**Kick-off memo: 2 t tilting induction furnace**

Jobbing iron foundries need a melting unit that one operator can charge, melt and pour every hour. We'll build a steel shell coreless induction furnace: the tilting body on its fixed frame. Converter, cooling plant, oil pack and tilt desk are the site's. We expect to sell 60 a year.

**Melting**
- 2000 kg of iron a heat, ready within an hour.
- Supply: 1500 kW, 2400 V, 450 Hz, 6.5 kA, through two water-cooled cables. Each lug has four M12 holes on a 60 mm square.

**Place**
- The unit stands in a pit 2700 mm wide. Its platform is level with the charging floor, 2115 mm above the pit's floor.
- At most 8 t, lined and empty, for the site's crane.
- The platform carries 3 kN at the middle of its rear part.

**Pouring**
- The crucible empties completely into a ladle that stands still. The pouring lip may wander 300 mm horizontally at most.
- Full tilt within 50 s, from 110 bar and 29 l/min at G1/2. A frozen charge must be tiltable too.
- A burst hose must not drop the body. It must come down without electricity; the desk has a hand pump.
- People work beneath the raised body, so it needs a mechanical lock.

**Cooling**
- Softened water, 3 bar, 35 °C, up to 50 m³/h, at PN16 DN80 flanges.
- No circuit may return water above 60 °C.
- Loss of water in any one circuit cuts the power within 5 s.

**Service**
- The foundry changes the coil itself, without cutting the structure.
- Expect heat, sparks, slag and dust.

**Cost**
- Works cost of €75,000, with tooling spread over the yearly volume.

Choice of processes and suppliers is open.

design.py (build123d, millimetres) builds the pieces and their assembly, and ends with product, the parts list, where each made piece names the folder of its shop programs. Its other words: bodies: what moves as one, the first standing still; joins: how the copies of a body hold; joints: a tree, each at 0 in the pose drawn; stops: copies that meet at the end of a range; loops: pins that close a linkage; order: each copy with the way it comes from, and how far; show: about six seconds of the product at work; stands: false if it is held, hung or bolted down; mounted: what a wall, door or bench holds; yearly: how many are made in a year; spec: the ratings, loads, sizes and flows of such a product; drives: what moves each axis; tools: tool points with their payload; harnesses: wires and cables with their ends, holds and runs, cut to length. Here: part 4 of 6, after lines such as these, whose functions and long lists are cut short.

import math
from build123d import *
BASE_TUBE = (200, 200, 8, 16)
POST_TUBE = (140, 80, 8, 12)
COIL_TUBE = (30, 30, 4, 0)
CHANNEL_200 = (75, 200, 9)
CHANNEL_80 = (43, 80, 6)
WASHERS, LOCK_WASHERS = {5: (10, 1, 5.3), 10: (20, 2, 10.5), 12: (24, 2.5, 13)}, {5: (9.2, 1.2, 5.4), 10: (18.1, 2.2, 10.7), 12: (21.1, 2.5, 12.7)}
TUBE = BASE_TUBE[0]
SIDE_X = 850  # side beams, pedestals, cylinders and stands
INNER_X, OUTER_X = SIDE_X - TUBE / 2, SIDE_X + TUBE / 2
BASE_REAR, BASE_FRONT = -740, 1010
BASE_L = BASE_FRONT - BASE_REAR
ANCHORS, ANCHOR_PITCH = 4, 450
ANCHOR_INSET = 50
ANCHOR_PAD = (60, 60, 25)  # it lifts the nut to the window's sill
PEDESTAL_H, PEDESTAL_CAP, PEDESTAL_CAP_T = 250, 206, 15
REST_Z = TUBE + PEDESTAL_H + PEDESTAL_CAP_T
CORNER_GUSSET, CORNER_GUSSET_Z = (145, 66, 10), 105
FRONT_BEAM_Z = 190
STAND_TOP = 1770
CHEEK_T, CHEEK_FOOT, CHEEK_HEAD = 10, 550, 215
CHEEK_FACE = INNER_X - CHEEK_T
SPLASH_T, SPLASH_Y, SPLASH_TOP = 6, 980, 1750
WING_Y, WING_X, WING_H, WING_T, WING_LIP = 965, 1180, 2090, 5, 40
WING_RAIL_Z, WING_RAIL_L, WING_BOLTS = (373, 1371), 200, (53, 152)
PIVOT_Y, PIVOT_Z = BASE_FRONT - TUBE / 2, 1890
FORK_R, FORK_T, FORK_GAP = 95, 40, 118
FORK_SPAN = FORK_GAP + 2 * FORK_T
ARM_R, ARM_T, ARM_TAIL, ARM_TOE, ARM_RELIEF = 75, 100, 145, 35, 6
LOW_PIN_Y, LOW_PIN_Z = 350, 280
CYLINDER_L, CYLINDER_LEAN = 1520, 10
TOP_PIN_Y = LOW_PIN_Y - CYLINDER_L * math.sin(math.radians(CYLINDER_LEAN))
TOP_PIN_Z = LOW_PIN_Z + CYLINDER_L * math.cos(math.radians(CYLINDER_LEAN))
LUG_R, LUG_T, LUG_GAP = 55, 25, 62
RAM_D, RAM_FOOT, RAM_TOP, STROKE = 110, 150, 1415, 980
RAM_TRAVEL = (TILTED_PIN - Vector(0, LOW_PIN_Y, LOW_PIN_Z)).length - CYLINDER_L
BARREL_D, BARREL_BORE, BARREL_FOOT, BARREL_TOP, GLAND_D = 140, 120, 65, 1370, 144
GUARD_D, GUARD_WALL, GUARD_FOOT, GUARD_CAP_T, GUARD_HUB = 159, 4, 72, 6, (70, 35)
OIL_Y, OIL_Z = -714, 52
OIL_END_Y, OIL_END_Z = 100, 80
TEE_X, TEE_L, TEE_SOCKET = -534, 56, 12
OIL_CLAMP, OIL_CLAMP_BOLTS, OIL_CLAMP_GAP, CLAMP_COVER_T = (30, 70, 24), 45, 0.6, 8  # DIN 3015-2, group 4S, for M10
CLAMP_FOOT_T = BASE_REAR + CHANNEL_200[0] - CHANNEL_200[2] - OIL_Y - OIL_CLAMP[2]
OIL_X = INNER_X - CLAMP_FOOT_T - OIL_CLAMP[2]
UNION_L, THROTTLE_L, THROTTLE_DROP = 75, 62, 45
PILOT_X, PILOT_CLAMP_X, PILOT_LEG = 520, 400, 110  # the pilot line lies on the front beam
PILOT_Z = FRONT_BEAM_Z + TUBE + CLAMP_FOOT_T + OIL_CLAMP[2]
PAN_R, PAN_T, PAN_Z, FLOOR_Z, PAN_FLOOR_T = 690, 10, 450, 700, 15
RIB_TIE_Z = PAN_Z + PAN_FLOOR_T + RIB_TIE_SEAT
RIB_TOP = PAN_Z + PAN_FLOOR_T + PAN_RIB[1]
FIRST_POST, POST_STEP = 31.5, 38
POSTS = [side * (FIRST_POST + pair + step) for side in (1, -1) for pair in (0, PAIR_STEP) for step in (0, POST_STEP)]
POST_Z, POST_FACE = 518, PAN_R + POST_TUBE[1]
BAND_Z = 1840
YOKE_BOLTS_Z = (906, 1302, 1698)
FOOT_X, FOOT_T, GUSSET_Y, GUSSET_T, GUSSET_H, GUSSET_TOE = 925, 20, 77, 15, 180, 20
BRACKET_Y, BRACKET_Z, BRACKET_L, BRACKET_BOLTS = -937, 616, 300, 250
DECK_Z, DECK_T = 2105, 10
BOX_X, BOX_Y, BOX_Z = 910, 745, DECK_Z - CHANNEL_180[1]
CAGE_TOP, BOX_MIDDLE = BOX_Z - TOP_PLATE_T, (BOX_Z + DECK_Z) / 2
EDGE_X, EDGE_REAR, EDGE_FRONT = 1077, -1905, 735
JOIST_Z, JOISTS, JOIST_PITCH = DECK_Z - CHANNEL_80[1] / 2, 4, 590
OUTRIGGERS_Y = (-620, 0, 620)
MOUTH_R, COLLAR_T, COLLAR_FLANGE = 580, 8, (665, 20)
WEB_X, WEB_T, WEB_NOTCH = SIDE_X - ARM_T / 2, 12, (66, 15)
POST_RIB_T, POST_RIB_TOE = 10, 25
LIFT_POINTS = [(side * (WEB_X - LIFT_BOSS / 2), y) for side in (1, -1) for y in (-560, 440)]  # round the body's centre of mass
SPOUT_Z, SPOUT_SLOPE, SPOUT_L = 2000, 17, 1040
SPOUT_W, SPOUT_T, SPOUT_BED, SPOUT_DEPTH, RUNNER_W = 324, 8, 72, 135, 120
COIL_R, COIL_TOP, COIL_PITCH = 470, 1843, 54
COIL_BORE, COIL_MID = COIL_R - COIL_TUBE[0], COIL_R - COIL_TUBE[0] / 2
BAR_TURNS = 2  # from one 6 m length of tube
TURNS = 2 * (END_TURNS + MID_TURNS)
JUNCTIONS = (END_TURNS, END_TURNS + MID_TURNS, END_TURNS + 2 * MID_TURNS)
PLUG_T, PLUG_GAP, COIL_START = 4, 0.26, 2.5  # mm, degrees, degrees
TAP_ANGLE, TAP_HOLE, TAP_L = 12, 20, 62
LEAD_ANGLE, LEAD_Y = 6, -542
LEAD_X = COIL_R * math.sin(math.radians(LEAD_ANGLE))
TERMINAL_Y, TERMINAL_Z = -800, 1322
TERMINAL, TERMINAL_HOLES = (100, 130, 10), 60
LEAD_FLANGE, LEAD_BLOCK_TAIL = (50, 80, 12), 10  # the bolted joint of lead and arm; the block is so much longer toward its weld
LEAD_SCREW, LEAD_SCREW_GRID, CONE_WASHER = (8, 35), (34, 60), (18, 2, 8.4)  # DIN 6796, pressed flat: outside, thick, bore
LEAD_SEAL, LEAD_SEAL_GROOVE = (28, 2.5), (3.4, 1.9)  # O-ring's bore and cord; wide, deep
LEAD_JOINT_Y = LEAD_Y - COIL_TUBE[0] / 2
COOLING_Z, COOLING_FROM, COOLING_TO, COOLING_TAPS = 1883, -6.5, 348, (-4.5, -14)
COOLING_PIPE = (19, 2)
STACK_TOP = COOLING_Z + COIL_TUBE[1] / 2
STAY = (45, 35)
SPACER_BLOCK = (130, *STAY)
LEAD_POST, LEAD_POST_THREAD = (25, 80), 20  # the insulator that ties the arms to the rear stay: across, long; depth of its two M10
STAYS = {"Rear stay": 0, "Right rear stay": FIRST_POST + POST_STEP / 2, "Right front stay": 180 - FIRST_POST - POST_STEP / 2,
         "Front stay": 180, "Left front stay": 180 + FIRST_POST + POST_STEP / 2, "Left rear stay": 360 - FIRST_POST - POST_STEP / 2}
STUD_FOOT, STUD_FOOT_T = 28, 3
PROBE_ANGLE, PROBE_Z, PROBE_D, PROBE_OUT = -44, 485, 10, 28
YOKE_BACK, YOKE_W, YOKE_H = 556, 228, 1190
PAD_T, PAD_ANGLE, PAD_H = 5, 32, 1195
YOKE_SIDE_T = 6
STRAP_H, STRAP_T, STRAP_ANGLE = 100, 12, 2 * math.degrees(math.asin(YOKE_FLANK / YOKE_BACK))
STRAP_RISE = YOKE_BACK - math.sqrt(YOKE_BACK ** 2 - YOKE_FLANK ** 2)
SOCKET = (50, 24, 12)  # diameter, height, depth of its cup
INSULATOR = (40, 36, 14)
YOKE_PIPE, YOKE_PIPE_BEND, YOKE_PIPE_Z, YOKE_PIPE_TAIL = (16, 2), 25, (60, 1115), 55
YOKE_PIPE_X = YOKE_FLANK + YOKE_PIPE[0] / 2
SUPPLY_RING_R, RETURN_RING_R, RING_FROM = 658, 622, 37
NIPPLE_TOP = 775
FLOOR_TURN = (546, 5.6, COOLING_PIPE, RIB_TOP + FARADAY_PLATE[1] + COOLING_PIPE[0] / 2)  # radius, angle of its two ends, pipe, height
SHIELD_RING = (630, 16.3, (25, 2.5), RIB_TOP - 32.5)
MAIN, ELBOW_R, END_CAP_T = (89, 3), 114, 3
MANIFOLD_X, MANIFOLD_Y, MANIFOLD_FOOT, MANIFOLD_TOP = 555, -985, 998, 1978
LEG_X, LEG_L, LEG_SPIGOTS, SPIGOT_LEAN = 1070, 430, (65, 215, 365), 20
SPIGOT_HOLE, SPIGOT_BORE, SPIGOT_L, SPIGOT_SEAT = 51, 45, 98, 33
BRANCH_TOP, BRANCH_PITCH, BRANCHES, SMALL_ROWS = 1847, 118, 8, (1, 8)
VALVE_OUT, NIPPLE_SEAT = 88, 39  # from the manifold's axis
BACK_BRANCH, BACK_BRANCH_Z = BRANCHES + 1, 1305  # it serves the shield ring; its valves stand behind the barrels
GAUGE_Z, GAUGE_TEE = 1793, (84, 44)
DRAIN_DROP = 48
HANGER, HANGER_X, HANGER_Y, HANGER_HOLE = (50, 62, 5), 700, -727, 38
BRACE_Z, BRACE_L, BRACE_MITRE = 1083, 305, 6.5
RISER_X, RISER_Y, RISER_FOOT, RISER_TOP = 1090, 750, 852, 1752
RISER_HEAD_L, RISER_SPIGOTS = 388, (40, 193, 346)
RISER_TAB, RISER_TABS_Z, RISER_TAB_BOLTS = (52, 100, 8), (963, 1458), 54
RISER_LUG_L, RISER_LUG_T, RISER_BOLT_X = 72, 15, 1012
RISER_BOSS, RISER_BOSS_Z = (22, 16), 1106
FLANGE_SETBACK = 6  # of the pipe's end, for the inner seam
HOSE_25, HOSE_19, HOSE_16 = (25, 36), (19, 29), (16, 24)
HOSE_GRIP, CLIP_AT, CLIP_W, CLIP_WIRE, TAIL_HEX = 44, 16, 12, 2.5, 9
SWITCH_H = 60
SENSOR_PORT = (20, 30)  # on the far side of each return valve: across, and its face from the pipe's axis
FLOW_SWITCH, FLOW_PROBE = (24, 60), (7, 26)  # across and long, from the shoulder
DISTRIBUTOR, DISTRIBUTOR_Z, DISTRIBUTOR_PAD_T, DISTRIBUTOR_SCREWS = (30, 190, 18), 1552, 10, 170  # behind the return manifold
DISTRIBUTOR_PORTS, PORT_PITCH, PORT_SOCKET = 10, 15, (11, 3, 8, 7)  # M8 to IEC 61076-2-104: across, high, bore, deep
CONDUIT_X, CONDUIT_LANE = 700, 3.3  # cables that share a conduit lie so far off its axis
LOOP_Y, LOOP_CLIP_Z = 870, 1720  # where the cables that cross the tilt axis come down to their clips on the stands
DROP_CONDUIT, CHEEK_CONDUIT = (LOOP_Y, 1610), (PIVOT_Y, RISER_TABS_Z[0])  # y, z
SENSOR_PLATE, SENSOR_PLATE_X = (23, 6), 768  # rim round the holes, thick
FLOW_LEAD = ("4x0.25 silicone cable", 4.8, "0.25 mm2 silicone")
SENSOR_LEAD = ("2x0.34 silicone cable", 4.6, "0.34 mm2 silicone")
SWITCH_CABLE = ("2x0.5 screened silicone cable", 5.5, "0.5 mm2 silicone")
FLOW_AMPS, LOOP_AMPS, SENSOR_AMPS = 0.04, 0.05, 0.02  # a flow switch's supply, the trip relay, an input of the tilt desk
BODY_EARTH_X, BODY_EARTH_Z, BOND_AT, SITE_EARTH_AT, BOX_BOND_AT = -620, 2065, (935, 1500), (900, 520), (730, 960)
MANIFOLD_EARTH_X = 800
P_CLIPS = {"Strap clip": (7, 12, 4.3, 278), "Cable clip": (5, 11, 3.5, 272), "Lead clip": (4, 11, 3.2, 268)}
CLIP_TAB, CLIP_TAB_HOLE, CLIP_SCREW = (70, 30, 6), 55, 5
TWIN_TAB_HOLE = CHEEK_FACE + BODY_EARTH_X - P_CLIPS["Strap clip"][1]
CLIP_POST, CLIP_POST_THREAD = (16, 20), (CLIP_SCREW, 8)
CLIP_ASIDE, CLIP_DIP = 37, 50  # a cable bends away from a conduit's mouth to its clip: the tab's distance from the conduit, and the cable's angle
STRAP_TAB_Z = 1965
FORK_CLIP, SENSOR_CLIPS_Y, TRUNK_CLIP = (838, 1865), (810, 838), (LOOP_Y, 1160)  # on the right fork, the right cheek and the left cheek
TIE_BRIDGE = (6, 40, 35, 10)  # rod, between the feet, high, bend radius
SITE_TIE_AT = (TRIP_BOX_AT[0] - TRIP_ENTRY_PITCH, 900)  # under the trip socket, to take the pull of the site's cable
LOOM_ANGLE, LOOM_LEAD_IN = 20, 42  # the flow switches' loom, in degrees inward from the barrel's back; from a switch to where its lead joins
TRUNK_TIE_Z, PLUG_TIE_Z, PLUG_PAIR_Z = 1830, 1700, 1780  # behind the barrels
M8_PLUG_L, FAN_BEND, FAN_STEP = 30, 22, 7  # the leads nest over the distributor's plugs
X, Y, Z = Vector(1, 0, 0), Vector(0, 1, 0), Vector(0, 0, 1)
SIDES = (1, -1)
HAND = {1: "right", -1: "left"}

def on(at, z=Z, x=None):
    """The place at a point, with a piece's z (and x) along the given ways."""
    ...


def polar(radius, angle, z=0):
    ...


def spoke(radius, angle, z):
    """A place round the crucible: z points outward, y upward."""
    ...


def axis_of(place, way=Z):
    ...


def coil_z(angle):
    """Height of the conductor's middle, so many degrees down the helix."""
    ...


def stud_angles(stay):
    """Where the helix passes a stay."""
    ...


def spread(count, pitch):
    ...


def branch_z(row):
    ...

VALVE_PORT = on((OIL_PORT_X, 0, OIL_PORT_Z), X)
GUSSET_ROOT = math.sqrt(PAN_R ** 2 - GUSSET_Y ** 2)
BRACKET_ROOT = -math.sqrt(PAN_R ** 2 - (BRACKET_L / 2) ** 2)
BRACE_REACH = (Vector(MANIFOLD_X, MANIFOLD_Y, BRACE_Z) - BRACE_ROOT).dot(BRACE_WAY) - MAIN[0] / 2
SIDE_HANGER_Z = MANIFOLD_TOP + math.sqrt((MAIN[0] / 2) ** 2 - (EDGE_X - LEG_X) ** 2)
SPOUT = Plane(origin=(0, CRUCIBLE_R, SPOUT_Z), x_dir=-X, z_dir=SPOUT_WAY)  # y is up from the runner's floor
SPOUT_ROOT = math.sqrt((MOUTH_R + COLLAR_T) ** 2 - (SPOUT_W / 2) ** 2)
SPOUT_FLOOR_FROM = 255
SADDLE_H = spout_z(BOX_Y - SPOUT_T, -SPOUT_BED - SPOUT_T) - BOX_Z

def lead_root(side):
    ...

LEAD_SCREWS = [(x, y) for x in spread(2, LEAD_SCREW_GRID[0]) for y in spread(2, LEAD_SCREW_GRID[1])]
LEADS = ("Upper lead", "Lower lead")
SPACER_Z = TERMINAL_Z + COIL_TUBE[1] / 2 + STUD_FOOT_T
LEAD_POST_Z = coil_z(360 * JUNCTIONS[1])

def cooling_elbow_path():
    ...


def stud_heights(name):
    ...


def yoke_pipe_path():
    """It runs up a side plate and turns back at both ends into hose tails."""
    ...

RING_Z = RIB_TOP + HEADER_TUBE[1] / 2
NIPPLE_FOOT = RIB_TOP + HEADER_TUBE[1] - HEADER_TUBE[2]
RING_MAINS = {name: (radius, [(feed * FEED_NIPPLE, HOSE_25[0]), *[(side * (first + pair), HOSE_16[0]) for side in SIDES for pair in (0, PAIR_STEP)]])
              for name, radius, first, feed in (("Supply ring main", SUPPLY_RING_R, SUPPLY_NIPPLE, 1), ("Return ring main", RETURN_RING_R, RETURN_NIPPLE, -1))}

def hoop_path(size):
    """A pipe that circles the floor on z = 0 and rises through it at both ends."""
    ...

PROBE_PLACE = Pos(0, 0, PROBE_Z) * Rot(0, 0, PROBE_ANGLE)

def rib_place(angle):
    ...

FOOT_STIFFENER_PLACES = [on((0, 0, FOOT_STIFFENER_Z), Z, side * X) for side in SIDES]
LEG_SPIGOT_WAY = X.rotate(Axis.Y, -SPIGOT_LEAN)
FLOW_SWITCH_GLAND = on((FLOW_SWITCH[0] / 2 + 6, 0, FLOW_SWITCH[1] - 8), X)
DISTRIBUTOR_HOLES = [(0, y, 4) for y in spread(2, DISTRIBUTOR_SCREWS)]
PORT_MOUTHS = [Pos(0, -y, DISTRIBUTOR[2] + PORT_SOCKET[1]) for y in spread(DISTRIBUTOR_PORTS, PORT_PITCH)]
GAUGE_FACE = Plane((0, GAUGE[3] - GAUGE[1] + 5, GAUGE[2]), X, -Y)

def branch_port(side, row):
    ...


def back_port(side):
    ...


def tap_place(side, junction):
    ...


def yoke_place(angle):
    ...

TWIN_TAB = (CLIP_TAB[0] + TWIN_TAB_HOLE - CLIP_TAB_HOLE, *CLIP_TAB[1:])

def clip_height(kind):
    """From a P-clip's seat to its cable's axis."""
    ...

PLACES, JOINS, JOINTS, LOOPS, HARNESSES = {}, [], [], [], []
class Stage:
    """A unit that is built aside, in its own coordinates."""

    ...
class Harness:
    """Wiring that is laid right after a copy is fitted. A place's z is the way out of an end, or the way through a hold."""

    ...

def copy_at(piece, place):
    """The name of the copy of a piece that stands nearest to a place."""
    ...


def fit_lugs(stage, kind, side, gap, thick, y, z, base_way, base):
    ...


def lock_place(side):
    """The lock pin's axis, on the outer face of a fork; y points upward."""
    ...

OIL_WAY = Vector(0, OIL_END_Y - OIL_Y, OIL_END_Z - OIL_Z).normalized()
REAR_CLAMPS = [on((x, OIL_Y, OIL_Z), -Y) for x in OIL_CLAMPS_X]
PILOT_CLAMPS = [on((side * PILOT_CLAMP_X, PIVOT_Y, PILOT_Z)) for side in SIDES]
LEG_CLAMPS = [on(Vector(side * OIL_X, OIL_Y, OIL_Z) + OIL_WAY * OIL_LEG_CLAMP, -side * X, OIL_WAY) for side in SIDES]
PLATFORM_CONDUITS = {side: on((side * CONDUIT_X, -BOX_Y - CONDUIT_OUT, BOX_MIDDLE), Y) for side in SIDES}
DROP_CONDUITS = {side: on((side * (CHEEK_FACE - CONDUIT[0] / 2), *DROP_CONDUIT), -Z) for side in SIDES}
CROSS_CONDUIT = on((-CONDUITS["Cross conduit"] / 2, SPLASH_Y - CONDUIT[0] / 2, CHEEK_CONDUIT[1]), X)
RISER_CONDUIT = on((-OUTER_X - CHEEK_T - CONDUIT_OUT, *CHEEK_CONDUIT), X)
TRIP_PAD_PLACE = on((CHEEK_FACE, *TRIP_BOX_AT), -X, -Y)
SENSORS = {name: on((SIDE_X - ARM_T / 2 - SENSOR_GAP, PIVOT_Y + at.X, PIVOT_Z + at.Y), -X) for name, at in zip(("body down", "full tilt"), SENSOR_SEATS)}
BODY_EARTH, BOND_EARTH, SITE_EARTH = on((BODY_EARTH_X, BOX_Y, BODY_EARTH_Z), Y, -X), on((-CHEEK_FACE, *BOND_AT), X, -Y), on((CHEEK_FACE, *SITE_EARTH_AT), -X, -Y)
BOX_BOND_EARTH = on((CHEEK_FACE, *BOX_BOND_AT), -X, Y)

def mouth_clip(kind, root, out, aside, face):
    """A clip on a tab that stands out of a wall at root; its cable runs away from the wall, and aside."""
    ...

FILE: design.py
def loop_clip(kind, side, hole, screw_way):
    """A clip on the tab of a stand's inner cheek; its cable runs straight down."""
    piece, size = ("Clip tab", CLIP_TAB) if side > 0 else ("Twin clip tab", TWIN_TAB)
    tab = on((side * CHEEK_FACE, LOOP_Y + clip_height("Cable clip"), LOOP_CLIP_Z), -Y, -side * X)
    return kind, piece, tab * Pos(size[0] / 2, 0, -size[2]), tab * on((hole, 0, 0), Z, screw_way * X)


def post_clip(kind, x, y, z):
    """A clip on a post that stands inward from a wall at x; its cable runs straight down at y."""
    post = on((x, y + P_CLIPS[kind][1], z), -math.copysign(1, x) * X, Y)
    return kind, "Clip post", post, post * Pos(0, 0, CLIP_POST[1])


# The P-clips by the copy that they stand on: kind, the piece that carries it and its place, and the seat of the screw (the cable lies toward -x)
GIRDER_CABLES = {1: "supply pressure", -1: "return trunk"}
CLIPS_ON = {
    "Rear girder-1": {f"{name} rear": mouth_clip("Cable clip", Vector(side * CONDUIT_X, -BOX_Y, BOX_MIDDLE - CLIP_ASIDE), -Y, -Z, -side * X) for side, name in GIRDER_CABLES.items()},
    "Front girder-1": {"supply pressure front": mouth_clip("Cable clip", Vector(CONDUIT_X, BOX_Y, BOX_MIDDLE - CLIP_ASIDE), Y, -Z, -X)},
    "Front girder-2": {"return trunk front": mouth_clip("Cable clip", Vector(-CONDUIT_X, BOX_Y, BOX_MIDDLE - CLIP_ASIDE), Y, -Z, X),
                       "earth strap front": mouth_clip("Strap clip", Vector(BODY_EARTH_X, BOX_Y, STRAP_TAB_Z), Y, -Z, X)},
    "Inner cheek-1": {"supply pressure stand": loop_clip("Cable clip", 1, CLIP_TAB_HOLE, 1),
                      **{f"{name} stand": post_clip("Lead clip", CHEEK_FACE, y, LOOP_CLIP_Z) for name, y in zip(SENSORS, SENSOR_CLIPS_Y)}},
    "Inner cheek-2": {"return trunk stand": loop_clip("Cable clip", -1, CLIP_TAB_HOLE, 1), "earth strap stand": loop_clip("Strap clip", -1, TWIN_TAB_HOLE, -1),
                      "return trunk drop": post_clip("Cable clip", -CHEEK_FACE, *TRUNK_CLIP)},
    "Inner fork plate-1": {"full tilt fork": post_clip("Lead clip", SIDE_X - FORK_SPAN / 2, *FORK_CLIP)},
    "Outer cheek-2": {"return temperature riser": mouth_clip("Cable clip", Vector(-OUTER_X - CHEEK_T, *CHEEK_CONDUIT) + Z * CLIP_ASIDE, -X, Z, -Y)},
}
CLIPS = {name: clip for clips in CLIPS_ON.values() for name, clip in clips.items()}


def weld_clip_mounts(s, wall, way):
    for _, piece, place, _ in CLIPS_ON.get(wall, {}).values():
        if place not in PLACES.get(piece, []):
            s.fit(piece, place, way, weld=wall)


def build_frame():
    """MAG welded, then the forks and foot lugs are bored in line."""
    s, beams, cheeks = Stage("base frame", "frame"), {}, []
    for side in SIDES:
        beam = beams[side] = s.fit("Side beam", on((side * SIDE_X, BASE_FRONT - BASE_L / 2, TUBE / 2), -side * Y, side * X), side * X * 400)
        if side > 0:
            web = BASE_REAR + CHANNEL_200[0]
            rear = s.fit("Rear beam", on((INNER_X, web, TUBE / 2), -X, -Y), Z * 400, weld=beam)
        else:
            JOINS.append([beam, rear, "weld"])
        for y in spread(ANCHORS, ANCHOR_PITCH):
            s.fit("Anchor pad", Pos(side * (OUTER_X - ANCHOR_INSET), BASE_FRONT - BASE_L / 2 + y, BASE_TUBE[2]), [Z * (ANCHOR_PAD[2] + 10), side * X * 200], weld=beam)
        for y, way in ((BASE_REAR, -Y), (BASE_FRONT, Y)):
            s.fit("Beam cap", on((side * SIDE_X, y, TUBE / 2), way), 100, weld=beam)
        s.fit("Corner gusset", on((side * INNER_X, web - CHANNEL_200[2], CORNER_GUSSET_Z - side * CORNER_GUSSET[2] / 2), side * Z, -side * X), -Y * 200, weld=[rear, beam])
        pedestal = s.fit("Pedestal", on((side * SIDE_X, 0, TUBE), Z, Y if side > 0 else -X), 300, weld=beam)
        s.fit("Pedestal cap", Pos(side * SIDE_X, 0, TUBE + PEDESTAL_H), 100, weld=pedestal)
        clevis = s.fit("Clevis plate", Pos(side * SIDE_X, LOW_PIN_Y, TUBE), 400, weld=beam)
        fit_lugs(s, "foot lug", side, LUG_GAP, LUG_T, LOW_PIN_Y, LOW_PIN_Z, -Z, clevis)
        stand = s.fit("Stand", Pos(side * SIDE_X, PIVOT_Y, TUBE), 400, weld=beam)
        outer = s.fit("Outer cheek", on((side * (OUTER_X + CHEEK_T / 2) - CHEEK_T / 2, BASE_FRONT, 0), X), side * X * 200, weld=[stand, beam])
        cheeks.append(s.fit("Inner cheek", on((side * (INNER_X - CHEEK_T / 2) - CHEEK_T / 2, BASE_FRONT, 0), X), -side * X * 200, weld=[stand, beam]))
        weld_clip_mounts(s, cheeks[-1], -side * X * 200)
        weld_clip_mounts(s, outer, side * X * 200)
        cap = s.fit("Stand cap", Pos(side * SIDE_X, PIVOT_Y - 10, STAND_TOP), 100, weld=[stand, outer, cheeks[-1]])
        fork = fit_lugs(s, "fork plate", side, FORK_GAP, FORK_T, PIVOT_Y, PIVOT_Z, -Z, cap)
        s.fit("Lock guide", lock_place(side), 200, weld=fork)
        for z in WING_RAIL_Z:
            s.fit("Wing rail", on((side * (OUTER_X + CHEEK_T), WING_Y, z), side * X, -Y), 200, weld=outer)
        for z in RISER_TABS_Z:
            s.fit("Riser lug", on((side * (OUTER_X + CHEEK_T + RISER_LUG_L / 2), RISER_Y + (RISER_TAB[2] + RISER_LUG_T + side * RISER_LUG_T) / 2, z), -side * Y, side * X), side * X * 300, weld=outer)
    front = s.fit("Front beam", on((-CHEEK_FACE, PIVOT_Y, FRONT_BEAM_Z + TUBE / 2), X), Y * 400, weld=cheeks)
    splash = s.fit("Splash plate", on((0, SPLASH_Y, (SPLASH_TOP + FRONT_BEAM_Z + TUBE) / 2), Y), 200, weld=[front, *cheeks])
    for clamp, beam in zip(REAR_CLAMPS + PILOT_CLAMPS + LEG_CLAMPS, (rear, rear, front, front, *beams.values())):
        s.fit("Clamp foot", clamp * Pos(0, 0, -OIL_CLAMP[2] - CLAMP_FOOT_T), 200, weld=beam)
    s.fit("Stand conduit", RISER_CONDUIT, -X * 500, weld=[outer, cheeks[-1]])
    for side, cheek, boss in zip(SIDES, cheeks, (SITE_EARTH, BOND_EARTH)):
        s.fit("Stand conduit", DROP_CONDUITS[side], -Y * 1700, weld=cheek)
        s.fit("Earth boss", boss, [axis_of(boss) * 50, -Y * 1800], weld=cheek)
    s.fit("Earth boss", BOX_BOND_EARTH, [-X * 50, -Y * 1800], weld=cheeks[0])
    s.fit("Tie bridge", on((CHEEK_FACE, *SITE_TIE_AT), -X, Z), [-X * 50, -Y * 1800], weld=cheeks[0])
    s.fit("Cross conduit", CROSS_CONDUIT, -Y * 1800, weld=splash)
    s.fit("Trip box pad", TRIP_PAD_PLACE, -Y * 1700, weld=cheeks[0])
    s.fit("Sensor plate", on((SENSOR_PLATE_X, PIVOT_Y, PIVOT_Z), X), (Z - Y) * 200, weld="Inner fork plate-1")
    weld_clip_mounts(s, "Inner fork plate-1", [-X * 50, Z * 300])
    return s


def close_clamp(s, tube, place):
    s.fit("Pipe clamp half", place, 100, clamp=tube)
    s.fit("Clamp cover", place * Pos(0, 0, OIL_CLAMP[2]), 100)
    for y in spread(2, OIL_CLAMP_BOLTS):
        s.fit("Clamp bolt", place * Pos(0, y, OIL_CLAMP[2] + CLAMP_COVER_T), 100)


def fit_pilot_line(s):
    """One port opens both cylinders' valves together, so nobody lowers the body from beneath it."""
    line, tubes, ends = Stage("pilot line", "frame"), [], {}
    tee = line.fit("Oil tee", on((0, PIVOT_Y, PILOT_Z), -Y))
    for side in SIDES:
        tubes.append(line.fit("Pilot pipe", on((side * (TEE_L / 2 - TEE_SOCKET), PIVOT_Y, PILOT_Z), side * Z, side * X), side * X * 100, weld=tee))
        place = on((side * PILOT_X, PIVOT_Y - PILOT_LEG + TEE_SOCKET, PILOT_Z), -Y)
        ends[side] = line.fit("Pilot union", place, 100, weld=tubes[-1]), place * Pos(0, 0, UNION_L)
    for tube, place in zip(tubes, PILOT_CLAMPS):
        s.fit("Pipe clamp half", place * Rot(180, 0, 0), Z * 100, clamp=tube)
    s.take(line, Z * 1800)
    for tube, place in zip(tubes, PILOT_CLAMPS):
        close_clamp(s, tube, place)
    return ends


def fit_oil_line(s):
    """One port feeds both cylinders; the oil comes back the same way as the furnace sinks."""
    line, tubes, ends = Stage("oil line", "frame"), [], {}
    tee = line.fit("Oil tee", on((TEE_X, OIL_Y, OIL_Z), -Y))
    for side, piece in zip(SIDES, ("Long oil pipe", "Short oil pipe")):
        tubes.append(line.fit(piece, Pos(TEE_X + side * (TEE_L / 2 - TEE_SOCKET), OIL_Y, OIL_Z), side * X * 100, weld=tee))
        place = on(Vector(side * OIL_X, OIL_END_Y, OIL_END_Z) - OIL_WAY * TEE_SOCKET, OIL_WAY)
        ends[side] = line.fit("Oil union", place, 100, weld=tubes[-1]), place * Pos(0, 0, UNION_L)
    for tube, place in zip(tubes, REAR_CLAMPS):
        s.fit("Pipe clamp half", place * Rot(180, 0, 0), -Y * 100, clamp=tube)
    s.take(line, -OIL_WAY * 1000)
    for tube, place in zip(tubes, LEG_CLAMPS):  # slid in along the pipe, once the unions have passed
        s.fit("Pipe clamp half", place * Rot(180, 0, 0), [-OIL_WAY * 50, -axis_of(place) * 15, Z * 300], clamp=tube)
    for tube, place in zip(2 * tubes, REAR_CLAMPS + LEG_CLAMPS):
        close_clamp(s, tube, place)
    return ends


def fit_spigots(s, head, place, along, way=X):
    seats = [place * on(way * SPIGOT_SEAT + Z * z, way) for z in along]
    return {s.fit("Hose spigot", at, 100, weld=head): at for at in seats}


# The return riser's bosses: a plugged one to the rear, and one for the switch to the front
RISER_BOSSES = {piece: on((-RISER_X, RISER_Y + way * (NIPPLE_SEAT + 1), RISER_BOSS_Z), way * Y) for piece, way in zip(("Temperature switch", "Screw plug"), SIDES)}


def build_riser(side):
    """TIG welded."""
    s, x = Stage(f"{HAND[side]} riser", "frame"), side * RISER_X
    flange = s.fit("Riser flange", Pos(x, RISER_Y, RISER_FOOT))
    riser = s.fit("Riser pipe" if side > 0 else "Return riser pipe", on((x, RISER_Y, RISER_FOOT + FLANGE_SETBACK), Z, -side * X), 100, weld=flange)
    elbow = s.fit("Main elbow", on((x, RISER_Y, RISER_TOP - ELBOW_R), Z, -Y), 100, weld=riser)
    place = on((x, RISER_Y - ELBOW_R, RISER_TOP), -Y, -Z)
    head = s.fit("Riser head", place, 100, weld=elbow)
    s.fit("End cap", place * Pos(0, 0, RISER_HEAD_L), 50, weld=head)
    spigots = fit_spigots(s, head, place, RISER_SPIGOTS)
    for z in RISER_TABS_Z:
        s.fit("Riser tab", on((x - side * (MAIN[0] + RISER_TAB[0]) / 2, RISER_Y + side * RISER_TAB[2] / 2, z), -side * Y, side * X), -side * X * 150, weld=riser)
    if side < 0:
        for boss in RISER_BOSSES.values():
            s.fit("Riser boss", boss, 100, weld=riser)
        for piece, boss in RISER_BOSSES.items():
            s.fit(piece, boss * Pos(0, 0, RISER_BOSS[1]), 100)
    for spigot, at in spigots.items():  # the clips wait there for the site's hoses
        s.fit("Spigot clip", at * Pos(0, 0, SPIGOT_L - CLIP_AT - CLIP_W / 2) * Rot(0, 0, -90), "opened", clamp=spigot)
    return s


def cylinder_place(side):
    return Pos(side * SIDE_X, LOW_PIN_Y, LOW_PIN_Z) * Rot(CYLINDER_LEAN, 0, 0) * Rot(0, 0, 90 + side * 90)


def build_cylinder(side):
    barrel, ram = f"{HAND[side]} barrel", f"{HAND[side]} ram"
    s = Stage(f"{HAND[side]} cylinder", ram, cylinder_place(side))
    s.step([s.copy("Cylinder barrel", Pos(), barrel), s.copy("Cylinder ram", Pos())], None)
    s.fit("Throttle valve", VALVE_PORT, 100, body=barrel)
    guard = Stage(f"{HAND[side]} ram guard", ram, s.place)
    cap = guard.fit("Guard cap", Pos(0, 0, RAM_TOP), 100, weld=guard.fit("Ram guard", Pos(0, 0, GUARD_FOOT)))
    guard.fit("Guard hub", Pos(0, 0, RAM_TOP), 100, weld=cap)
    s.take(guard, Z * RAM_TOP)
    s.fit("Rod eye", Pos(0, 0, CYLINDER_L) * Rot(180, 0, 0), Z * 150)
    JOINTS.append({"name": f"{HAND[side]} cylinder swing", "type": "hinge", "on": "frame", "moves": barrel, "at": s.place.position, "axis": [-1, 0, 0]})
    JOINTS.append({"name": f"{HAND[side]} ram stroke", "type": "slide", "on": barrel, "moves": ram, "at": (s.place * Pos(0, 0, BARREL_TOP)).position, "axis": axis_of(s.place),
                   "range": [0, round(RAM_TRAVEL, 1)]})
    LOOPS.append({"between": [ram, "furnace"], "at": [side * SIDE_X, TOP_PIN_Y, TOP_PIN_Z], "axis": [1, 0, 0]})
    return s


def fit_bead(s, tube, d, mouth, *away):
    """mouth: the pipe's end, z pointing out of it."""
    s.fit(f"Hose bead {d}", mouth, [axis_of(mouth) * 30, *away], weld=tube)


def pipe_mouths(place, path):
    return [place * on(path @ end, (path % end) * way) for end, way in ((0, -1), (1, 1))]


def fit_hoop(s, piece, size, **joins):
    hoop = s.fit(piece, place := Pos(0, 0, size[3]), 300, **joins)
    for mouth in pipe_mouths(place, hoop_path(size)):
        fit_bead(s, hoop, size[2][0], mouth)


def build_floor_screen():
    """The turn is silver brazed to the plate all round, and pressure tested."""
    s = Stage("floor screen", "furnace")
    fit_hoop(s, "Floor cooling turn", FLOOR_TURN, solder=s.fit("Faraday plate", Pos(0, 0, RIB_TOP)))
    return s


def build_ring_main(name, tails):
    s, (radius, nipples) = Stage(name.lower(), "furnace"), RING_MAINS[name]
    main = s.fit(name, Pos(0, 0, RING_Z))
    for side in SIDES:
        s.fit("Square cap", on(polar(radius, side * RING_FROM, RING_Z), polar(1, side * (RING_FROM - 90)), Z), 50, weld=main)
    for angle, d in nipples:
        tails[angle] = s.fit("Feed nipple" if d == HOSE_25[0] else "Floor nipple", Pos(polar(radius, angle, NIPPLE_FOOT)), 150, weld=main)
        fit_bead(s, tails[angle], d, Pos(polar(radius, angle, NIPPLE_TOP)))
    return s


def build_post(k, angle):
    s = Stage(f"post {k}", "furnace")
    post = s.fit("Post", Rot(0, 0, angle) * Pos(0, -PAN_R - POST_TUBE[1] / 2, POST_Z), weld="Pan shell-1")
    for z in YOKE_BOLTS_Z:
        s.fit("Bolt sleeve", spoke(PAN_R, angle, z), 120, weld=post)
    return s, post

def build_cage(tails):
    """MAG welded on a fixture, the seam round the mouth dressed flush; stress relieved, then the arms and head lugs are bored in line."""
    s = Stage("cage", "furnace")
    floor = s.fit("Pan floor", Pos(0, 0, PAN_Z))
    shell = s.fit("Pan shell", Pos(0, 0, PAN_Z), 100, weld=floor)
    ribs = [s.fit("Pan rib", rib_place(angle), Z * 300, weld=[floor, shell]) for angle in POSTS]
    s.fit("Probe rod", PROBE_PLACE, [polar(-PROBE_OUT - 2 * PAN_T, PROBE_ANGLE), Z * 300])
    s.fit("Rib tie", Pos(0, 0, RIB_TIE_Z), 300, weld=ribs)
    fit_hoop(s, "Shield ring", SHIELD_RING, weld=ribs)
    for place, pair in zip(FOOT_STIFFENER_PLACES, (ribs[1:3], ribs[5:7])):
        s.fit("Foot stiffener", place, 300, weld=[shell, *pair])
    for name in RING_MAINS:
        s.take(build_ring_main(name, tails), Z * 300)
        JOINS.extend([f"{name}-1", rib, "weld"] for rib in ribs[1::2])
    posts = []
    for k, angle in enumerate(POSTS, 1):
        unit, post = build_post(k, angle)
        s.take(unit, polar(300, angle))
        posts.append(post)
    band = s.fit("Top band", Pos(0, 0, BAND_Z), 200, weld=posts)
    legs = []
    for side in SIDES:
        sole = s.fit("Foot sole", on((side * FOOT_X, 0, REST_Z), Z, side * X), side * X * 300, weld=shell)
        for y in (GUSSET_Y + GUSSET_T / 2, -GUSSET_Y - GUSSET_T / 2):
            s.fit("Foot gusset", on((side * GUSSET_ROOT, y + side * GUSSET_T / 2, REST_Z + FOOT_T), -side * Y, side * X), side * X * 300, weld=[sole, shell])
        legs.append(s.fit("Bracket leg", on((side * BRACKET_L / 2, BRACKET_ROOT - 0.35, BRACKET_Z), -Y, -side * X), 200, weld=shell))
        s.fit("Manifold brace", brace_place(side), 200, weld=posts[POSTS.index(side * FIRST_POST)])
    s.fit("Bracket bar", on((-BRACKET_L / 2, BRACKET_Y, BRACKET_Z), X), -Y * 200, weld=legs)

    top = s.fit("Top plate", Pos(0, 0, CAGE_TOP), 100, weld=[band, *posts])
    collar = s.fit("Collar", Pos(0, 0, BOX_Z), 100, weld=top)
    sides = [s.fit("Spout side", on((side * (SPOUT_W + SPOUT_T) / 2 - SPOUT_T / 2, SPOUT_ROOT, BOX_Z), X), Y * 900, weld=[top, collar]) for side in SIDES]
    s.fit("Spout saddle", on((0, BOX_Y, BOX_Z + SADDLE_H / 2), -Y), Y * 700, weld=[top, *sides])
    trough = s.fit("Spout floor", SPOUT.location * on((0, -SPOUT_BED - SPOUT_T, (SPOUT_L + SPOUT_FLOOR_FROM) / 2), Y), 400, weld=sides)
    ribs = [s.fit("Post rib", on(polar(MOUTH_R + COLLAR_T, angle, BOX_Z), polar(1, angle - 90), polar(1, angle)) * Pos(0, 0, -POST_RIB_T / 2), Z * 300, weld=[top, collar]) for angle in POSTS]
    s.fit("Collar flange", Pos(0, 0, DECK_Z - COLLAR_FLANGE[1]), 500, weld=[collar, *ribs])
    s.fit("Spout lip", SPOUT.location * Pos(0, 0, SPOUT_L), 100, weld=[trough, *sides])
    webs = {side: s.fit("Box web", on((side * WEB_X, 0, BOX_MIDDLE), side * X), Z * 600, weld=top) for side in SIDES}
    bosses = [s.fit("Lifting boss", Pos(x, y, BOX_Z), 600, weld=[top, webs[math.copysign(1, x)]]) for x, y in LIFT_POINTS]
    rear = s.fit("Rear girder", on((-BOX_X, -BOX_Y, BOX_MIDDLE), X), -Y * 300, weld=[top, *webs.values()])
    under = [collar, rear, *bosses]
    joists = [s.fit("Joist", on((x + math.copysign(CHANNEL_80[0] / 2, x), -BOX_Y, JOIST_Z), -Y, -math.copysign(1, x) * X), Z * 500, weld=rear) for x in spread(JOISTS, JOIST_PITCH)]
    edge = s.fit("Rear edge beam", on((-EDGE_X, EDGE_REAR, JOIST_Z), X), -Y * 100, weld=joists)
    for side, spout_side in zip(SIDES, sides):
        girder = s.fit("Side girder", on((side * BOX_X, -BOX_Y, BOX_MIDDLE), Y, -side * X), side * X * 300, weld=[top, rear])
        front = s.fit("Front girder", on((side * BOX_X, BOX_Y, BOX_MIDDLE), -side * X, -Y), Y * 800, weld=[top, girder, spout_side, webs[side]])
        s.fit("Platform conduit", PLATFORM_CONDUITS[side], 2200, weld=[rear, front])
        s.fit("Pivot arm", on((side * SIDE_X - ARM_T / 2, PIVOT_Y, PIVOT_Z), X), side * X * 300, weld=[top, front])
        weld_clip_mounts(s, front, Y * 700)
        fit_lugs(s, "head lug", side, LUG_GAP, LUG_T, TOP_PIN_Y, TOP_PIN_Z, Z, top)
        stubs = [s.fit("Outrigger", on((side * BOX_X, y, JOIST_Z), side * X), Z * 500, weld=girder) for y in OUTRIGGERS_Y]
        under += [girder, front, s.fit("Side edge beam", on((side * EDGE_X, EDGE_REAR, JOIST_Z), Y, -side * X), side * X * 100, weld=[edge, *stubs])]
    s.fit("Earth boss", BODY_EARTH, 700, weld=front)
    weld_clip_mounts(s, rear, -Y * 1400)
    deck = s.fit("Deck", Pos(0, 0, DECK_Z), 500, weld=[*under, edge, *joists])
    for side in SIDES:
        s.fit("Hanger lug", on((side * HANGER_X + HANGER[0] / 2, MANIFOLD_Y + HANGER[2] / 2, DECK_Z), -X), -Z * 300, weld=deck)
        s.fit("Earth boss", manifold_earths(side)[1], -Y * 1400, weld=rear)
    return s


def manifold_earths(side):
    """The bosses of a manifold's earth strap: on its arm, and opposite on the rear girder."""
    return [on((side * MANIFOLD_EARTH_X, y, MANIFOLD_TOP), way * Y, -side * way * Z) for y, way in ((MANIFOLD_Y + MAIN[0] / 2, 1), (-BOX_Y, -1))]


def brace_place(side):
    angle = side * (FIRST_POST - BRACE_MITRE)
    return on(polar(POST_FACE, side * FIRST_POST, BRACE_Z), polar(1, angle), polar(1, angle - side * 90))


def build_yoke(k, angle):
    """The stack is pressed between its side plates while the straps are TIG welded on."""
    s, pipes = Stage(f"yoke {k}", "furnace", yoke_place(angle)), {}
    stack = s.fit("Yoke stack", Pos())
    sides = [s.fit("Yoke side", on(((side * (YOKE_W + YOKE_SIDE_T) - YOKE_SIDE_T) / 2, STRAP_RISE, 0), X), side * X * 50, weld=stack) for side in SIDES]
    for z in YOKE_BOLTS_Z:
        place = on((0, 0, z - FLOOR_Z), -Y)
        strap = s.fit("Yoke strap", Pos(0, YOKE_BACK, z - FLOOR_Z), -Y * 80, weld=sides)
        socket = s.fit("Yoke socket", place := place * Pos(0, 0, STRAP_T), 80, weld=strap)
        s.fit("Bolt insulator", place := place * Pos(0, 0, SOCKET[1] - SOCKET[2]), 80)
        s.fit("Thrust disc", place * Pos(0, 0, INSULATOR[1] - INSULATOR[2]), 80)
    for side, side_plate in zip(SIDES, sides):
        pipes[side] = s.fit("Yoke pipe", place := Pos(side * YOKE_PIPE_X, YOKE_PIPE_BEND, 0), side * X * 50, weld=side_plate)
        for mouth in pipe_mouths(place, yoke_pipe_path()):
            fit_bead(s, pipes[side], YOKE_PIPE[0], mouth, -Y * 100)
    s.fit("Yoke pad", Pos(0, YOKE_BACK, PAD_H / 2), Y * 50, glue=stack)
    return s, pipes


def fit_stay(s, name, way):
    """On the rear stay, the lead post takes the place of one nut."""
    seat = COIL_R + STUD_FOOT_T
    s.fit(name, spoke(seat, STAYS[name], (FLOOR_Z + STACK_TOP) / 2), way)
    s.step([s.copy("Stay nut", spoke(seat + STAY[1], STAYS[name], z)) for z in stud_heights(name) if (name, z) != ("Rear stay", LEAD_POST_Z)], way)


def lead_joint(side):
    """The contact face of a lead's block: z points along the arm, y along the lead."""
    return on((side * LEAD_X, LEAD_JOINT_Y, TERMINAL_Z), -Y, side * X)


def build_coil(tails):
    """Lengths, leads and their blocks are TIG welded; plugs, nipples and studs are silver brazed by torch. Taped, baked, and tested for leaks and flashover, it passes the mouth as one."""
    s, lengths, plugs = Stage("coil", "furnace"), {}, {}
    plug_at = lambda angle: on(polar(COIL_MID, angle, coil_z(angle)), polar(1, angle + 90), Z)
    length_at = lambda angle: lengths[max(turn for turn in lengths if 360 * turn <= angle)]
    for top, foot in zip((0, *JUNCTIONS), (*JUNCTIONS, TURNS)):
        if top:
            plugs[360 * top] = s.fit("Section plug", plug_at(360 * top) * Pos(0, 0, -PLUG_T / 2), -Y * 60, solder=length_at(360 * top))
        lengths[top] = s.fit("Tapped winding" if top else "Lead winding", Pos(0, 0, coil_z(360 * top)), -Z * 400, solder=plugs.get(360 * top, []))
        for turn in range(top + BAR_TURNS, foot - BAR_TURNS):
            lengths[turn] = s.fit("Plain winding", Pos(0, 0, coil_z(360 * turn)), -Z * 400, weld=length_at(360 * turn))
        turned_over = Pos(0, 0, coil_z(360 * foot)) * Rot(0, 180, 0)
        lengths[foot - BAR_TURNS] = s.fit("Tapped winding" if foot < TURNS else "Lead winding", turned_over, -Z * 400, weld=length_at(360 * foot))
    for side, piece, angle in zip(SIDES, LEADS, (0, 360 * TURNS)):
        root = lead_root(side)
        stub = s.fit("Lead stub", on(root, -Y, side * X), 100, weld=length_at(angle))
        lead = s.fit(piece, on((root.X, LEAD_Y, root.Z), -side * Z, side * X), -Y * 100, weld=stub)
        s.fit("Lead block", lead_joint(side), 100, weld=lead)
    s.fit("Coil plug", plug_at(COIL_START) * Pos(0, 0, -PLUG_T - 0.1), -Y * 60, solder=length_at(0))
    s.fit("Coil plug", plug_at(360 * TURNS - COIL_START) * Pos(0, 0, 0.1), -Y * 60, solder=length_at(360 * TURNS))
    for junction, turn in enumerate(JUNCTIONS):
        for side in SIDES:
            tails[side, junction] = s.fit("Coil nipple", tap_place(side, junction), 100, solder=length_at(360 * turn + side * TAP_ANGLE))
    for angle in STAYS.values():
        s.step([s.copy("Coil stud", spoke(COIL_R, a, coil_z(a)), solder=plugs.get(a) or length_at(a)) for a in stud_angles(angle)], polar(100, angle))

    turn = Stage("top cooling turn", "furnace")
    cooling = turn.fit("Cooling turn", Pos(0, 0, COOLING_Z))
    for angle, way in ((COOLING_FROM, -90), (COOLING_TO, 90)):
        turn.fit("Square cap", on(polar(COIL_MID, angle, COOLING_Z), polar(1, angle + way), Z), Z * 60, weld=cooling)
    for angle in COOLING_TAPS:
        elbow = turn.fit("Cooling elbow", place := spoke(COIL_R - COIL_TUBE[2], angle, COOLING_Z), 100, weld=cooling)
        fit_bead(turn, elbow, COOLING_PIPE[0], pipe_mouths(place, cooling_elbow_path())[1])
    for angle in STAYS.values():
        turn.fit("Coil stud", spoke(COIL_R, angle, COOLING_Z), 100, solder=cooling)
    s.take(turn, Z * 200)
    for name, angle in STAYS.items():
        fit_stay(s, name, polar(200, angle))
    return s, list(lengths.values())


def fit_terminals(s, tails):
    """The arms don't pass the mouth, so they are bolted to the leads' blocks, and come off for a change of coil. The spacer ties them together, and the cleat to the rear stay."""
    _, deep, high = SPACER_BLOCK
    post_face = -COIL_R - STUD_FOOT_T - STAY[1] - LEAD_POST[1]
    ties = {"Lead cleat": post_face - deep / 2, "Terminal spacer": TERMINAL_Y + deep / 2}
    for side in SIDES:
        unit, end = Stage(f"{HAND[side]} terminal", "furnace"), Vector(side * LEAD_X, TERMINAL_Y, TERMINAL_Z)
        flange = unit.fit("Arm flange", lead_joint(side) * Rot(0, 180, 0))
        arm = unit.fit("Terminal arm", back := lead_joint(side) * Pos(0, 0, LEAD_FLANGE[2]), 60, weld=flange)
        cap = unit.fit("Lead cap", on(end + Y * PLUG_T, -Y), 60, weld=arm)
        unit.fit("Terminal plate", on(end + Vector(-TERMINAL[2] / 2, TERMINAL[0] / 2 + 15, -(COIL_TUBE[1] + TERMINAL[1]) / 2), X), -Z * 60, solder=arm)
        tails[side] = unit.fit("Lead nipple", on(end, -Y), 60, solder=cap)
        unit.step([unit.copy("Coil stud", Pos(end.X, y, SPACER_Z - STUD_FOOT_T), solder=arm) for y in ties.values()], Z * 60)
        unit.fit("Lead seal", lead_joint(side) * Pos(0, 0, LEAD_SEAL_GROOVE[1] / 2), Y * 60)
        s.take(unit, -Y * 800)
        s.step([s.copy("Cone washer", back * Pos(x, y, 0)) for x, y in LEAD_SCREWS], -Y * 800)
        s.step([s.copy("Flange screw", back * Pos(x, y, CONE_WASHER[1])) for x, y in LEAD_SCREWS], -Y * 800)
    s.fit("Lead post", on((0, post_face + LEAD_POST[1], LEAD_POST_Z), -Y), 800)
    for piece, y in ties.items():
        s.fit(piece, Pos(0, y, SPACER_Z), [Z * 100, -Y * 800])
        s.step([s.copy("Stay nut", Pos(side * LEAD_X, y, SPACER_Z + high)) for side in SIDES], [Z * 60, -Y * 800])
        if piece == "Lead cleat":
            s.fit("Washer M10", seat := on((0, post_face - deep, LEAD_POST_Z), -Y), 800)
            s.fit("Lock washer M10", seat := seat * Pos(0, 0, WASHERS[10][1]), 800)
            s.fit("Cleat bolt", seat * Pos(0, 0, LOCK_WASHERS[10][1]), 800)


def fit_valve(s, name, kind, lever, place, shut, way, closing=-90):
    """A ball valve, screwed on along the way; closing: the turn that shuts it."""
    body = s.copy(f"{kind} body", place)
    handle = s.copy(lever, place * Rot(0, 0, closing * shut), name)
    s.step([body, handle], way * 150)
    JOINTS.append({"name": name, "type": "hinge", "on": "furnace", "moves": name, "at": place.position, "axis": axis_of(place),
                   "range": sorted((0, -closing if shut else closing)), "holds_by": [body, handle]})


def closing_turn(side, row):
    """Clockwise, but for two supply valves whose levers rise behind them."""
    return 90 if (side, row) in ((1, 6), (1, 8)) else -90


# Where a valve's stem and its open lever point, if not to the rear and along the hose; levers 4 to 6 all rise to shut, and so keep out of each other's way
VALVE_POSE = {(1, row): (-Y if row <= 3 else Y, X if row <= 5 else -X) for row in range(1, BRANCHES + 1)}
VALVE_KINDS = {1: ("Branch valve", "Small valve"), -1: ("Return valve", "Small return valve")}
OPEN_VALVES = ((1, 4), (1, 5), (1, 7), (1, BACK_BRANCH), (-1, BACK_BRANCH))
ODD_LEVERS = {(1, 1): "Dark valve lever", (1, 6): "Pale valve lever", (1, 7): "Pale valve lever"}
DUTY = {1: "supply", -1: "return"}


def hanger_places(side):
    """The three tabs of a manifold: z points away from what each is bolted to."""
    brace = brace_place(side)
    return [on((side * HANGER_X, MANIFOLD_Y + HANGER[2] / 2, MANIFOLD_TOP + MAIN[0] / 2), -Y),
            on((side * EDGE_X, HANGER_Y, SIDE_HANGER_Z), side * X, side * Y),
            brace * on((0, 0, BRACE_REACH), -X, Y)]


def leg_place(side):
    return on((side * LEG_X, MANIFOLD_Y + ELBOW_R, MANIFOLD_TOP), Y, -Z)


def switch_place(side):
    return on((side * (MANIFOLD_X + GAUGE_TEE[0]), MANIFOLD_Y, GAUGE_Z - GAUGE_TEE[1] / 2), -Z)


DISTRIBUTOR_PLACE = on((-MANIFOLD_X, MANIFOLD_Y + MAIN[0] / 2 + DISTRIBUTOR_PAD_T, DISTRIBUTOR_Z), Y, -X)


# Where the flow switches' loom is tied, by the valve whose lead joins it there
LOOM_TIES_Z = {row: branch_z(row) + math.copysign(LOOM_LEAD_IN, DISTRIBUTOR_Z - branch_z(row)) for row in (1, 2, 5, 7)}
# Each barrel's tie bridges: angle and height
TIE_BRIDGES = {1: [(0, PLUG_TIE_Z), (0, TRUNK_TIE_Z)], -1: [*[(LOOM_ANGLE, z) for z in LOOM_TIES_Z.values()], (0, TRUNK_TIE_Z)]}


def behind_barrel(side, angle, z):
    """A place on a barrel's back: z points out of it, x upward."""
    way = Y.rotate(Axis.Z, side * angle)
    return on(Vector(side * MANIFOLD_X, MANIFOLD_Y, z) + way * MAIN[0] / 2, way, Z)


def on_bridge(side, angle, z, cable, count=1):
    """The axis of so many cables that lie on a tie bridge; z points upward."""
    bundle = cable[1] * (1.2 * math.sqrt(count) if count > 1 else 1)
    return behind_barrel(side, angle, z) * on((0, 0, TIE_BRIDGE[2] + (TIE_BRIDGE[0] + bundle) / 2), X)


def loop_net(k):
    """The trip loop behind its k-th contact."""
    return "TRIP" if k == DISTRIBUTOR_PORTS + 2 else f"LOOP{k}"


def contact_cores(k):
    """The k-th contact of the trip loop lies between pins 2 and 4."""
    return [(loop_net(k - 1), 2, 2, "white", LOOP_AMPS), (loop_net(k), 4, 4, "black", LOOP_AMPS)]


def supply_cores(amps):
    return [("+24V", 1, 1, "brown", amps), ("0V", 3, 3, "blue", amps)]


def fit_flow_switches(s, pressure_switch):
    """One in each return valve. Their leads and the pressure switch's are plugged and tied on the bench, behind the barrel; the ties are of coated stainless steel."""
    box = s.fit("Distributor", DISTRIBUTOR_PLACE, 100)
    s.step([s.copy("Distributor screw", DISTRIBUTOR_PLACE * Pos(x, y, DISTRIBUTOR[2])) for x, y, _ in DISTRIBUTOR_HOLES], Y * 100)
    seats = [on((VALVE_OUT - MANIFOLD_X, MANIFOLD_Y + SENSOR_PORT[1], branch_z(row)), Y, -X) for row in range(1, BRANCHES + 1)]
    switches = [s.fit("Flow switch", place, 100) for place in seats]
    seats.append(on((-MANIFOLD_X, MANIFOLD_Y + VALVE_OUT, BACK_BRANCH_Z + SENSOR_PORT[1]), Z, Y))
    switches.append(s.fit("Flow switch", seats[-1], [Z * (FLOW_PROBE[1] + 4), Y * 200]))

    h, ports = Harness("Return manifold loom", switches[-1]), [DISTRIBUTOR_PLACE * mouth for mouth in PORT_MOUTHS]
    for k, port in enumerate(ports):
        h.end(f"port{k}", "M8 4", port, on=box, row=X, keyed="numbered sleeves and cut lengths; all ports are pinned alike and lie in series")
    h.end("pressure", "lead", switch_place(-1) * Pos(0, 0, SWITCH_H), on=pressure_switch)
    h.cable(SENSOR_LEAD, "pressure", "port0", contact_cores(3))
    for row, (switch, place) in enumerate(zip(switches, seats), 1):
        h.end(f"flow{row}", "lead", place * FLOW_SWITCH_GLAND, on=switch)
        h.cable(FLOW_LEAD, f"flow{row}", f"port{row}", supply_cores(FLOW_AMPS) + contact_cores(3 + row))
    for (row, z), count in zip(LOOM_TIES_Z.items(), (1, 2, 4, 2)):
        place = on_bridge(-1, LOOM_ANGLE, z, FLOW_LEAD, count)
        h.hold(f"tie{row}", place, tie=copy_at("Tie bridge", place))
    h.hold("fork6", on_bridge(-1, LOOM_ANGLE, branch_z(6) + LOOM_LEAD_IN, FLOW_LEAD, 3))
    h.run("pressure", 230, "port0")
    for row, length, end in ((1, 67, "tie1"), (2, 67, "tie2"), (3, 125, "port3"), (4, 145, "port4"), (5, 67, "tie5"), (6, 67, "fork6"), (7, 67, "tie7"), (9, 140, "port9")):
        h.run(f"flow{row}", length, end)
    h.run("flow8", 220, (behind_barrel(-1, 0, BRACE_Z) * Pos(0, 0, 3 * FLOW_LEAD[1])).position, "tie7")  # round the brace's bolt
    h.run("tie1", 120, "tie2")
    h.run("tie7", 120, "fork6", 120, "tie5")
    for tie, way, lengths in (("tie2", Z, {1: 140, 2: 160}), ("tie5", -Z, {8: 140, 7: 160, 6: 185, 5: 210})):
        for nest, (row, length) in enumerate(lengths.items(), 1):
            h.run(tie, length, ports[row].position + Y * (M8_PLUG_L + FAN_BEND + nest * FAN_STEP) + way * FAN_BEND, f"port{row}")


PLUG_PAIR = on_bridge(1, 0, PLUG_PAIR_Z, SWITCH_CABLE)


def lay_supply_switch_lead(switch):
    """It hangs in a drip loop, and ends behind the barrel in the plug at which the manifold parts from the body."""
    h, tie = Harness("Supply switch lead", switch), on_bridge(1, 0, PLUG_TIE_Z, SENSOR_LEAD)
    h.run(h.end("switch", "lead", switch_place(1) * Pos(0, 0, SWITCH_H), on=switch), 165, h.hold("tie", tie, tie=copy_at("Tie bridge", tie)), PLUG_PAIR_Z - M8_PLUG_L - PLUG_TIE_Z,
          h.end("plug", "M8 4", PLUG_PAIR * Rot(180, 0, 0), row=X, body="furnace", mates="Supply pressure cable.plug"))
    h.cable(SENSOR_LEAD, "switch", "plug", contact_cores(2))


def build_manifold(side, tails):
    """TIG welded, passivated and pressure tested; the valves are screwed on with sealing tape."""
    s, x, inward = Stage(f"{DUTY[side]} manifold", "furnace"), side * MANIFOLD_X, -side * X
    barrel = s.fit(f"{DUTY[side].capitalize()} barrel", Pos(x, MANIFOLD_Y, MANIFOLD_FOOT))
    elbow = s.fit("Main elbow", on((x, MANIFOLD_Y, MANIFOLD_TOP - ELBOW_R), Z, -inward), 100, weld=barrel)
    arm = s.fit("Manifold arm", on((x + side * ELBOW_R, MANIFOLD_Y, MANIFOLD_TOP), -inward), 100, weld=elbow)
    elbow = s.fit("Main elbow", on((side * (LEG_X - ELBOW_R), MANIFOLD_Y, MANIFOLD_TOP), -inward, Y), 100, weld=arm)
    place = leg_place(side)
    leg = s.fit("Manifold leg", place, 100, weld=elbow)
    s.fit("End cap", place * Pos(0, 0, LEG_L), 50, weld=leg)
    fit_spigots(s, leg, place, LEG_SPIGOTS, LEG_SPIGOT_WAY)
    for place, base in zip(hanger_places(side), (arm, leg, barrel)):
        s.fit("Hanger tab", place, axis_of(place, Y) * 100, weld=base)
    cap = s.fit("Drain cap", on((x, MANIFOLD_Y, MANIFOLD_FOOT), -Z), 50, weld=barrel)
    drain = Vector(x, MANIFOLD_Y, MANIFOLD_FOOT - DRAIN_DROP)
    s.fit("Small nipple", on(drain + Z * (VALVE_OUT - NIPPLE_SEAT), -Z), 50, weld=cap)
    s.fit("Branch nipple", on((x, MANIFOLD_Y + NIPPLE_SEAT, BACK_BRANCH_Z), Y), 60, weld=barrel)
    tee = Vector(x, MANIFOLD_Y, GAUGE_Z) - inward * GAUGE_TEE[0]
    s.fit("Gauge nipple", on((x + side * NIPPLE_SEAT, MANIFOLD_Y, GAUGE_Z), -inward), 50, weld=barrel)
    s.fit("Earth boss", manifold_earths(side)[0], 100, weld=arm)
    if side < 0:
        s.fit("Distributor pad", DISTRIBUTOR_PLACE * Pos(0, 0, -DISTRIBUTOR_PAD_T), 100, weld=barrel)
    rows = range(1, BRANCHES + 1)
    for row in rows:
        s.fit("Small nipple" if row in SMALL_ROWS else "Branch nipple", on((x - side * NIPPLE_SEAT, MANIFOLD_Y, branch_z(row)), inward), 60, weld=barrel)
    for angle, z in TIE_BRIDGES[side]:
        s.fit("Tie bridge", behind_barrel(side, angle, z), 100, weld=barrel)
    for row in rows:
        stem, lever_way = VALVE_POSE.get((side, row), (-Y, inward))
        kind = VALVE_KINDS[side][row in SMALL_ROWS]
        lever = ODD_LEVERS.get((side, row), f"{kind} lever")
        place = on((x - side * VALVE_OUT, MANIFOLD_Y, branch_z(row)), stem, lever_way)
        fit_valve(s, f"{DUTY[side]} valve {row}", kind, lever, place, (side, row) not in OPEN_VALVES, inward, closing_turn(side, row))
        tails[DUTY[side], row] = s.fit("Small hose tail" if row in SMALL_ROWS else "Hose tail", branch_port(side, row) * Pos(0, 0, -TAIL_HEX - 1), 100)
    kind = VALVE_KINDS[side][0]  # the back valves' levers swing outward to shut
    fit_valve(s, f"{DUTY[side]} valve {BACK_BRANCH}", kind, f"{kind} lever", on((x, MANIFOLD_Y + VALVE_OUT, BACK_BRANCH_Z), side * Z, Y), False, Y)
    tails[DUTY[side], BACK_BRANCH] = s.fit("Hose tail", back_port(side) * Pos(0, 0, -TAIL_HEX - 1), 100)
    fit_valve(s, f"{DUTY[side]} drain", "Drain valve", "Drain valve wing", on(drain, -inward, -Z), True, -Z)
    s.fit("Gauge tee" if side > 0 else "Switch elbow", on(tee, Z, -inward), -inward * 60)
    switch = s.fit("Pressure switch", switch_place(side), 60)
    if side > 0:
        lay_supply_switch_lead(switch)
        place = on(tee + X * GAUGE_TEE[1] / 2, X, -Z)
        s.step([s.copy("Gauge case", place), s.copy("Gauge dial", place), s.copy("Gauge pointer", place, "gauge pointer")], X * 60)
        JOINTS.append({"name": "gauge pointer", "type": "hinge", "on": "furnace", "moves": "gauge pointer", "at": (place * GAUGE_FACE.location).position, "axis": [0, 1, 0],
                       "range": [0, 270], "holds_by": "load"})
    else:
        fit_flow_switches(s, switch)
    return s
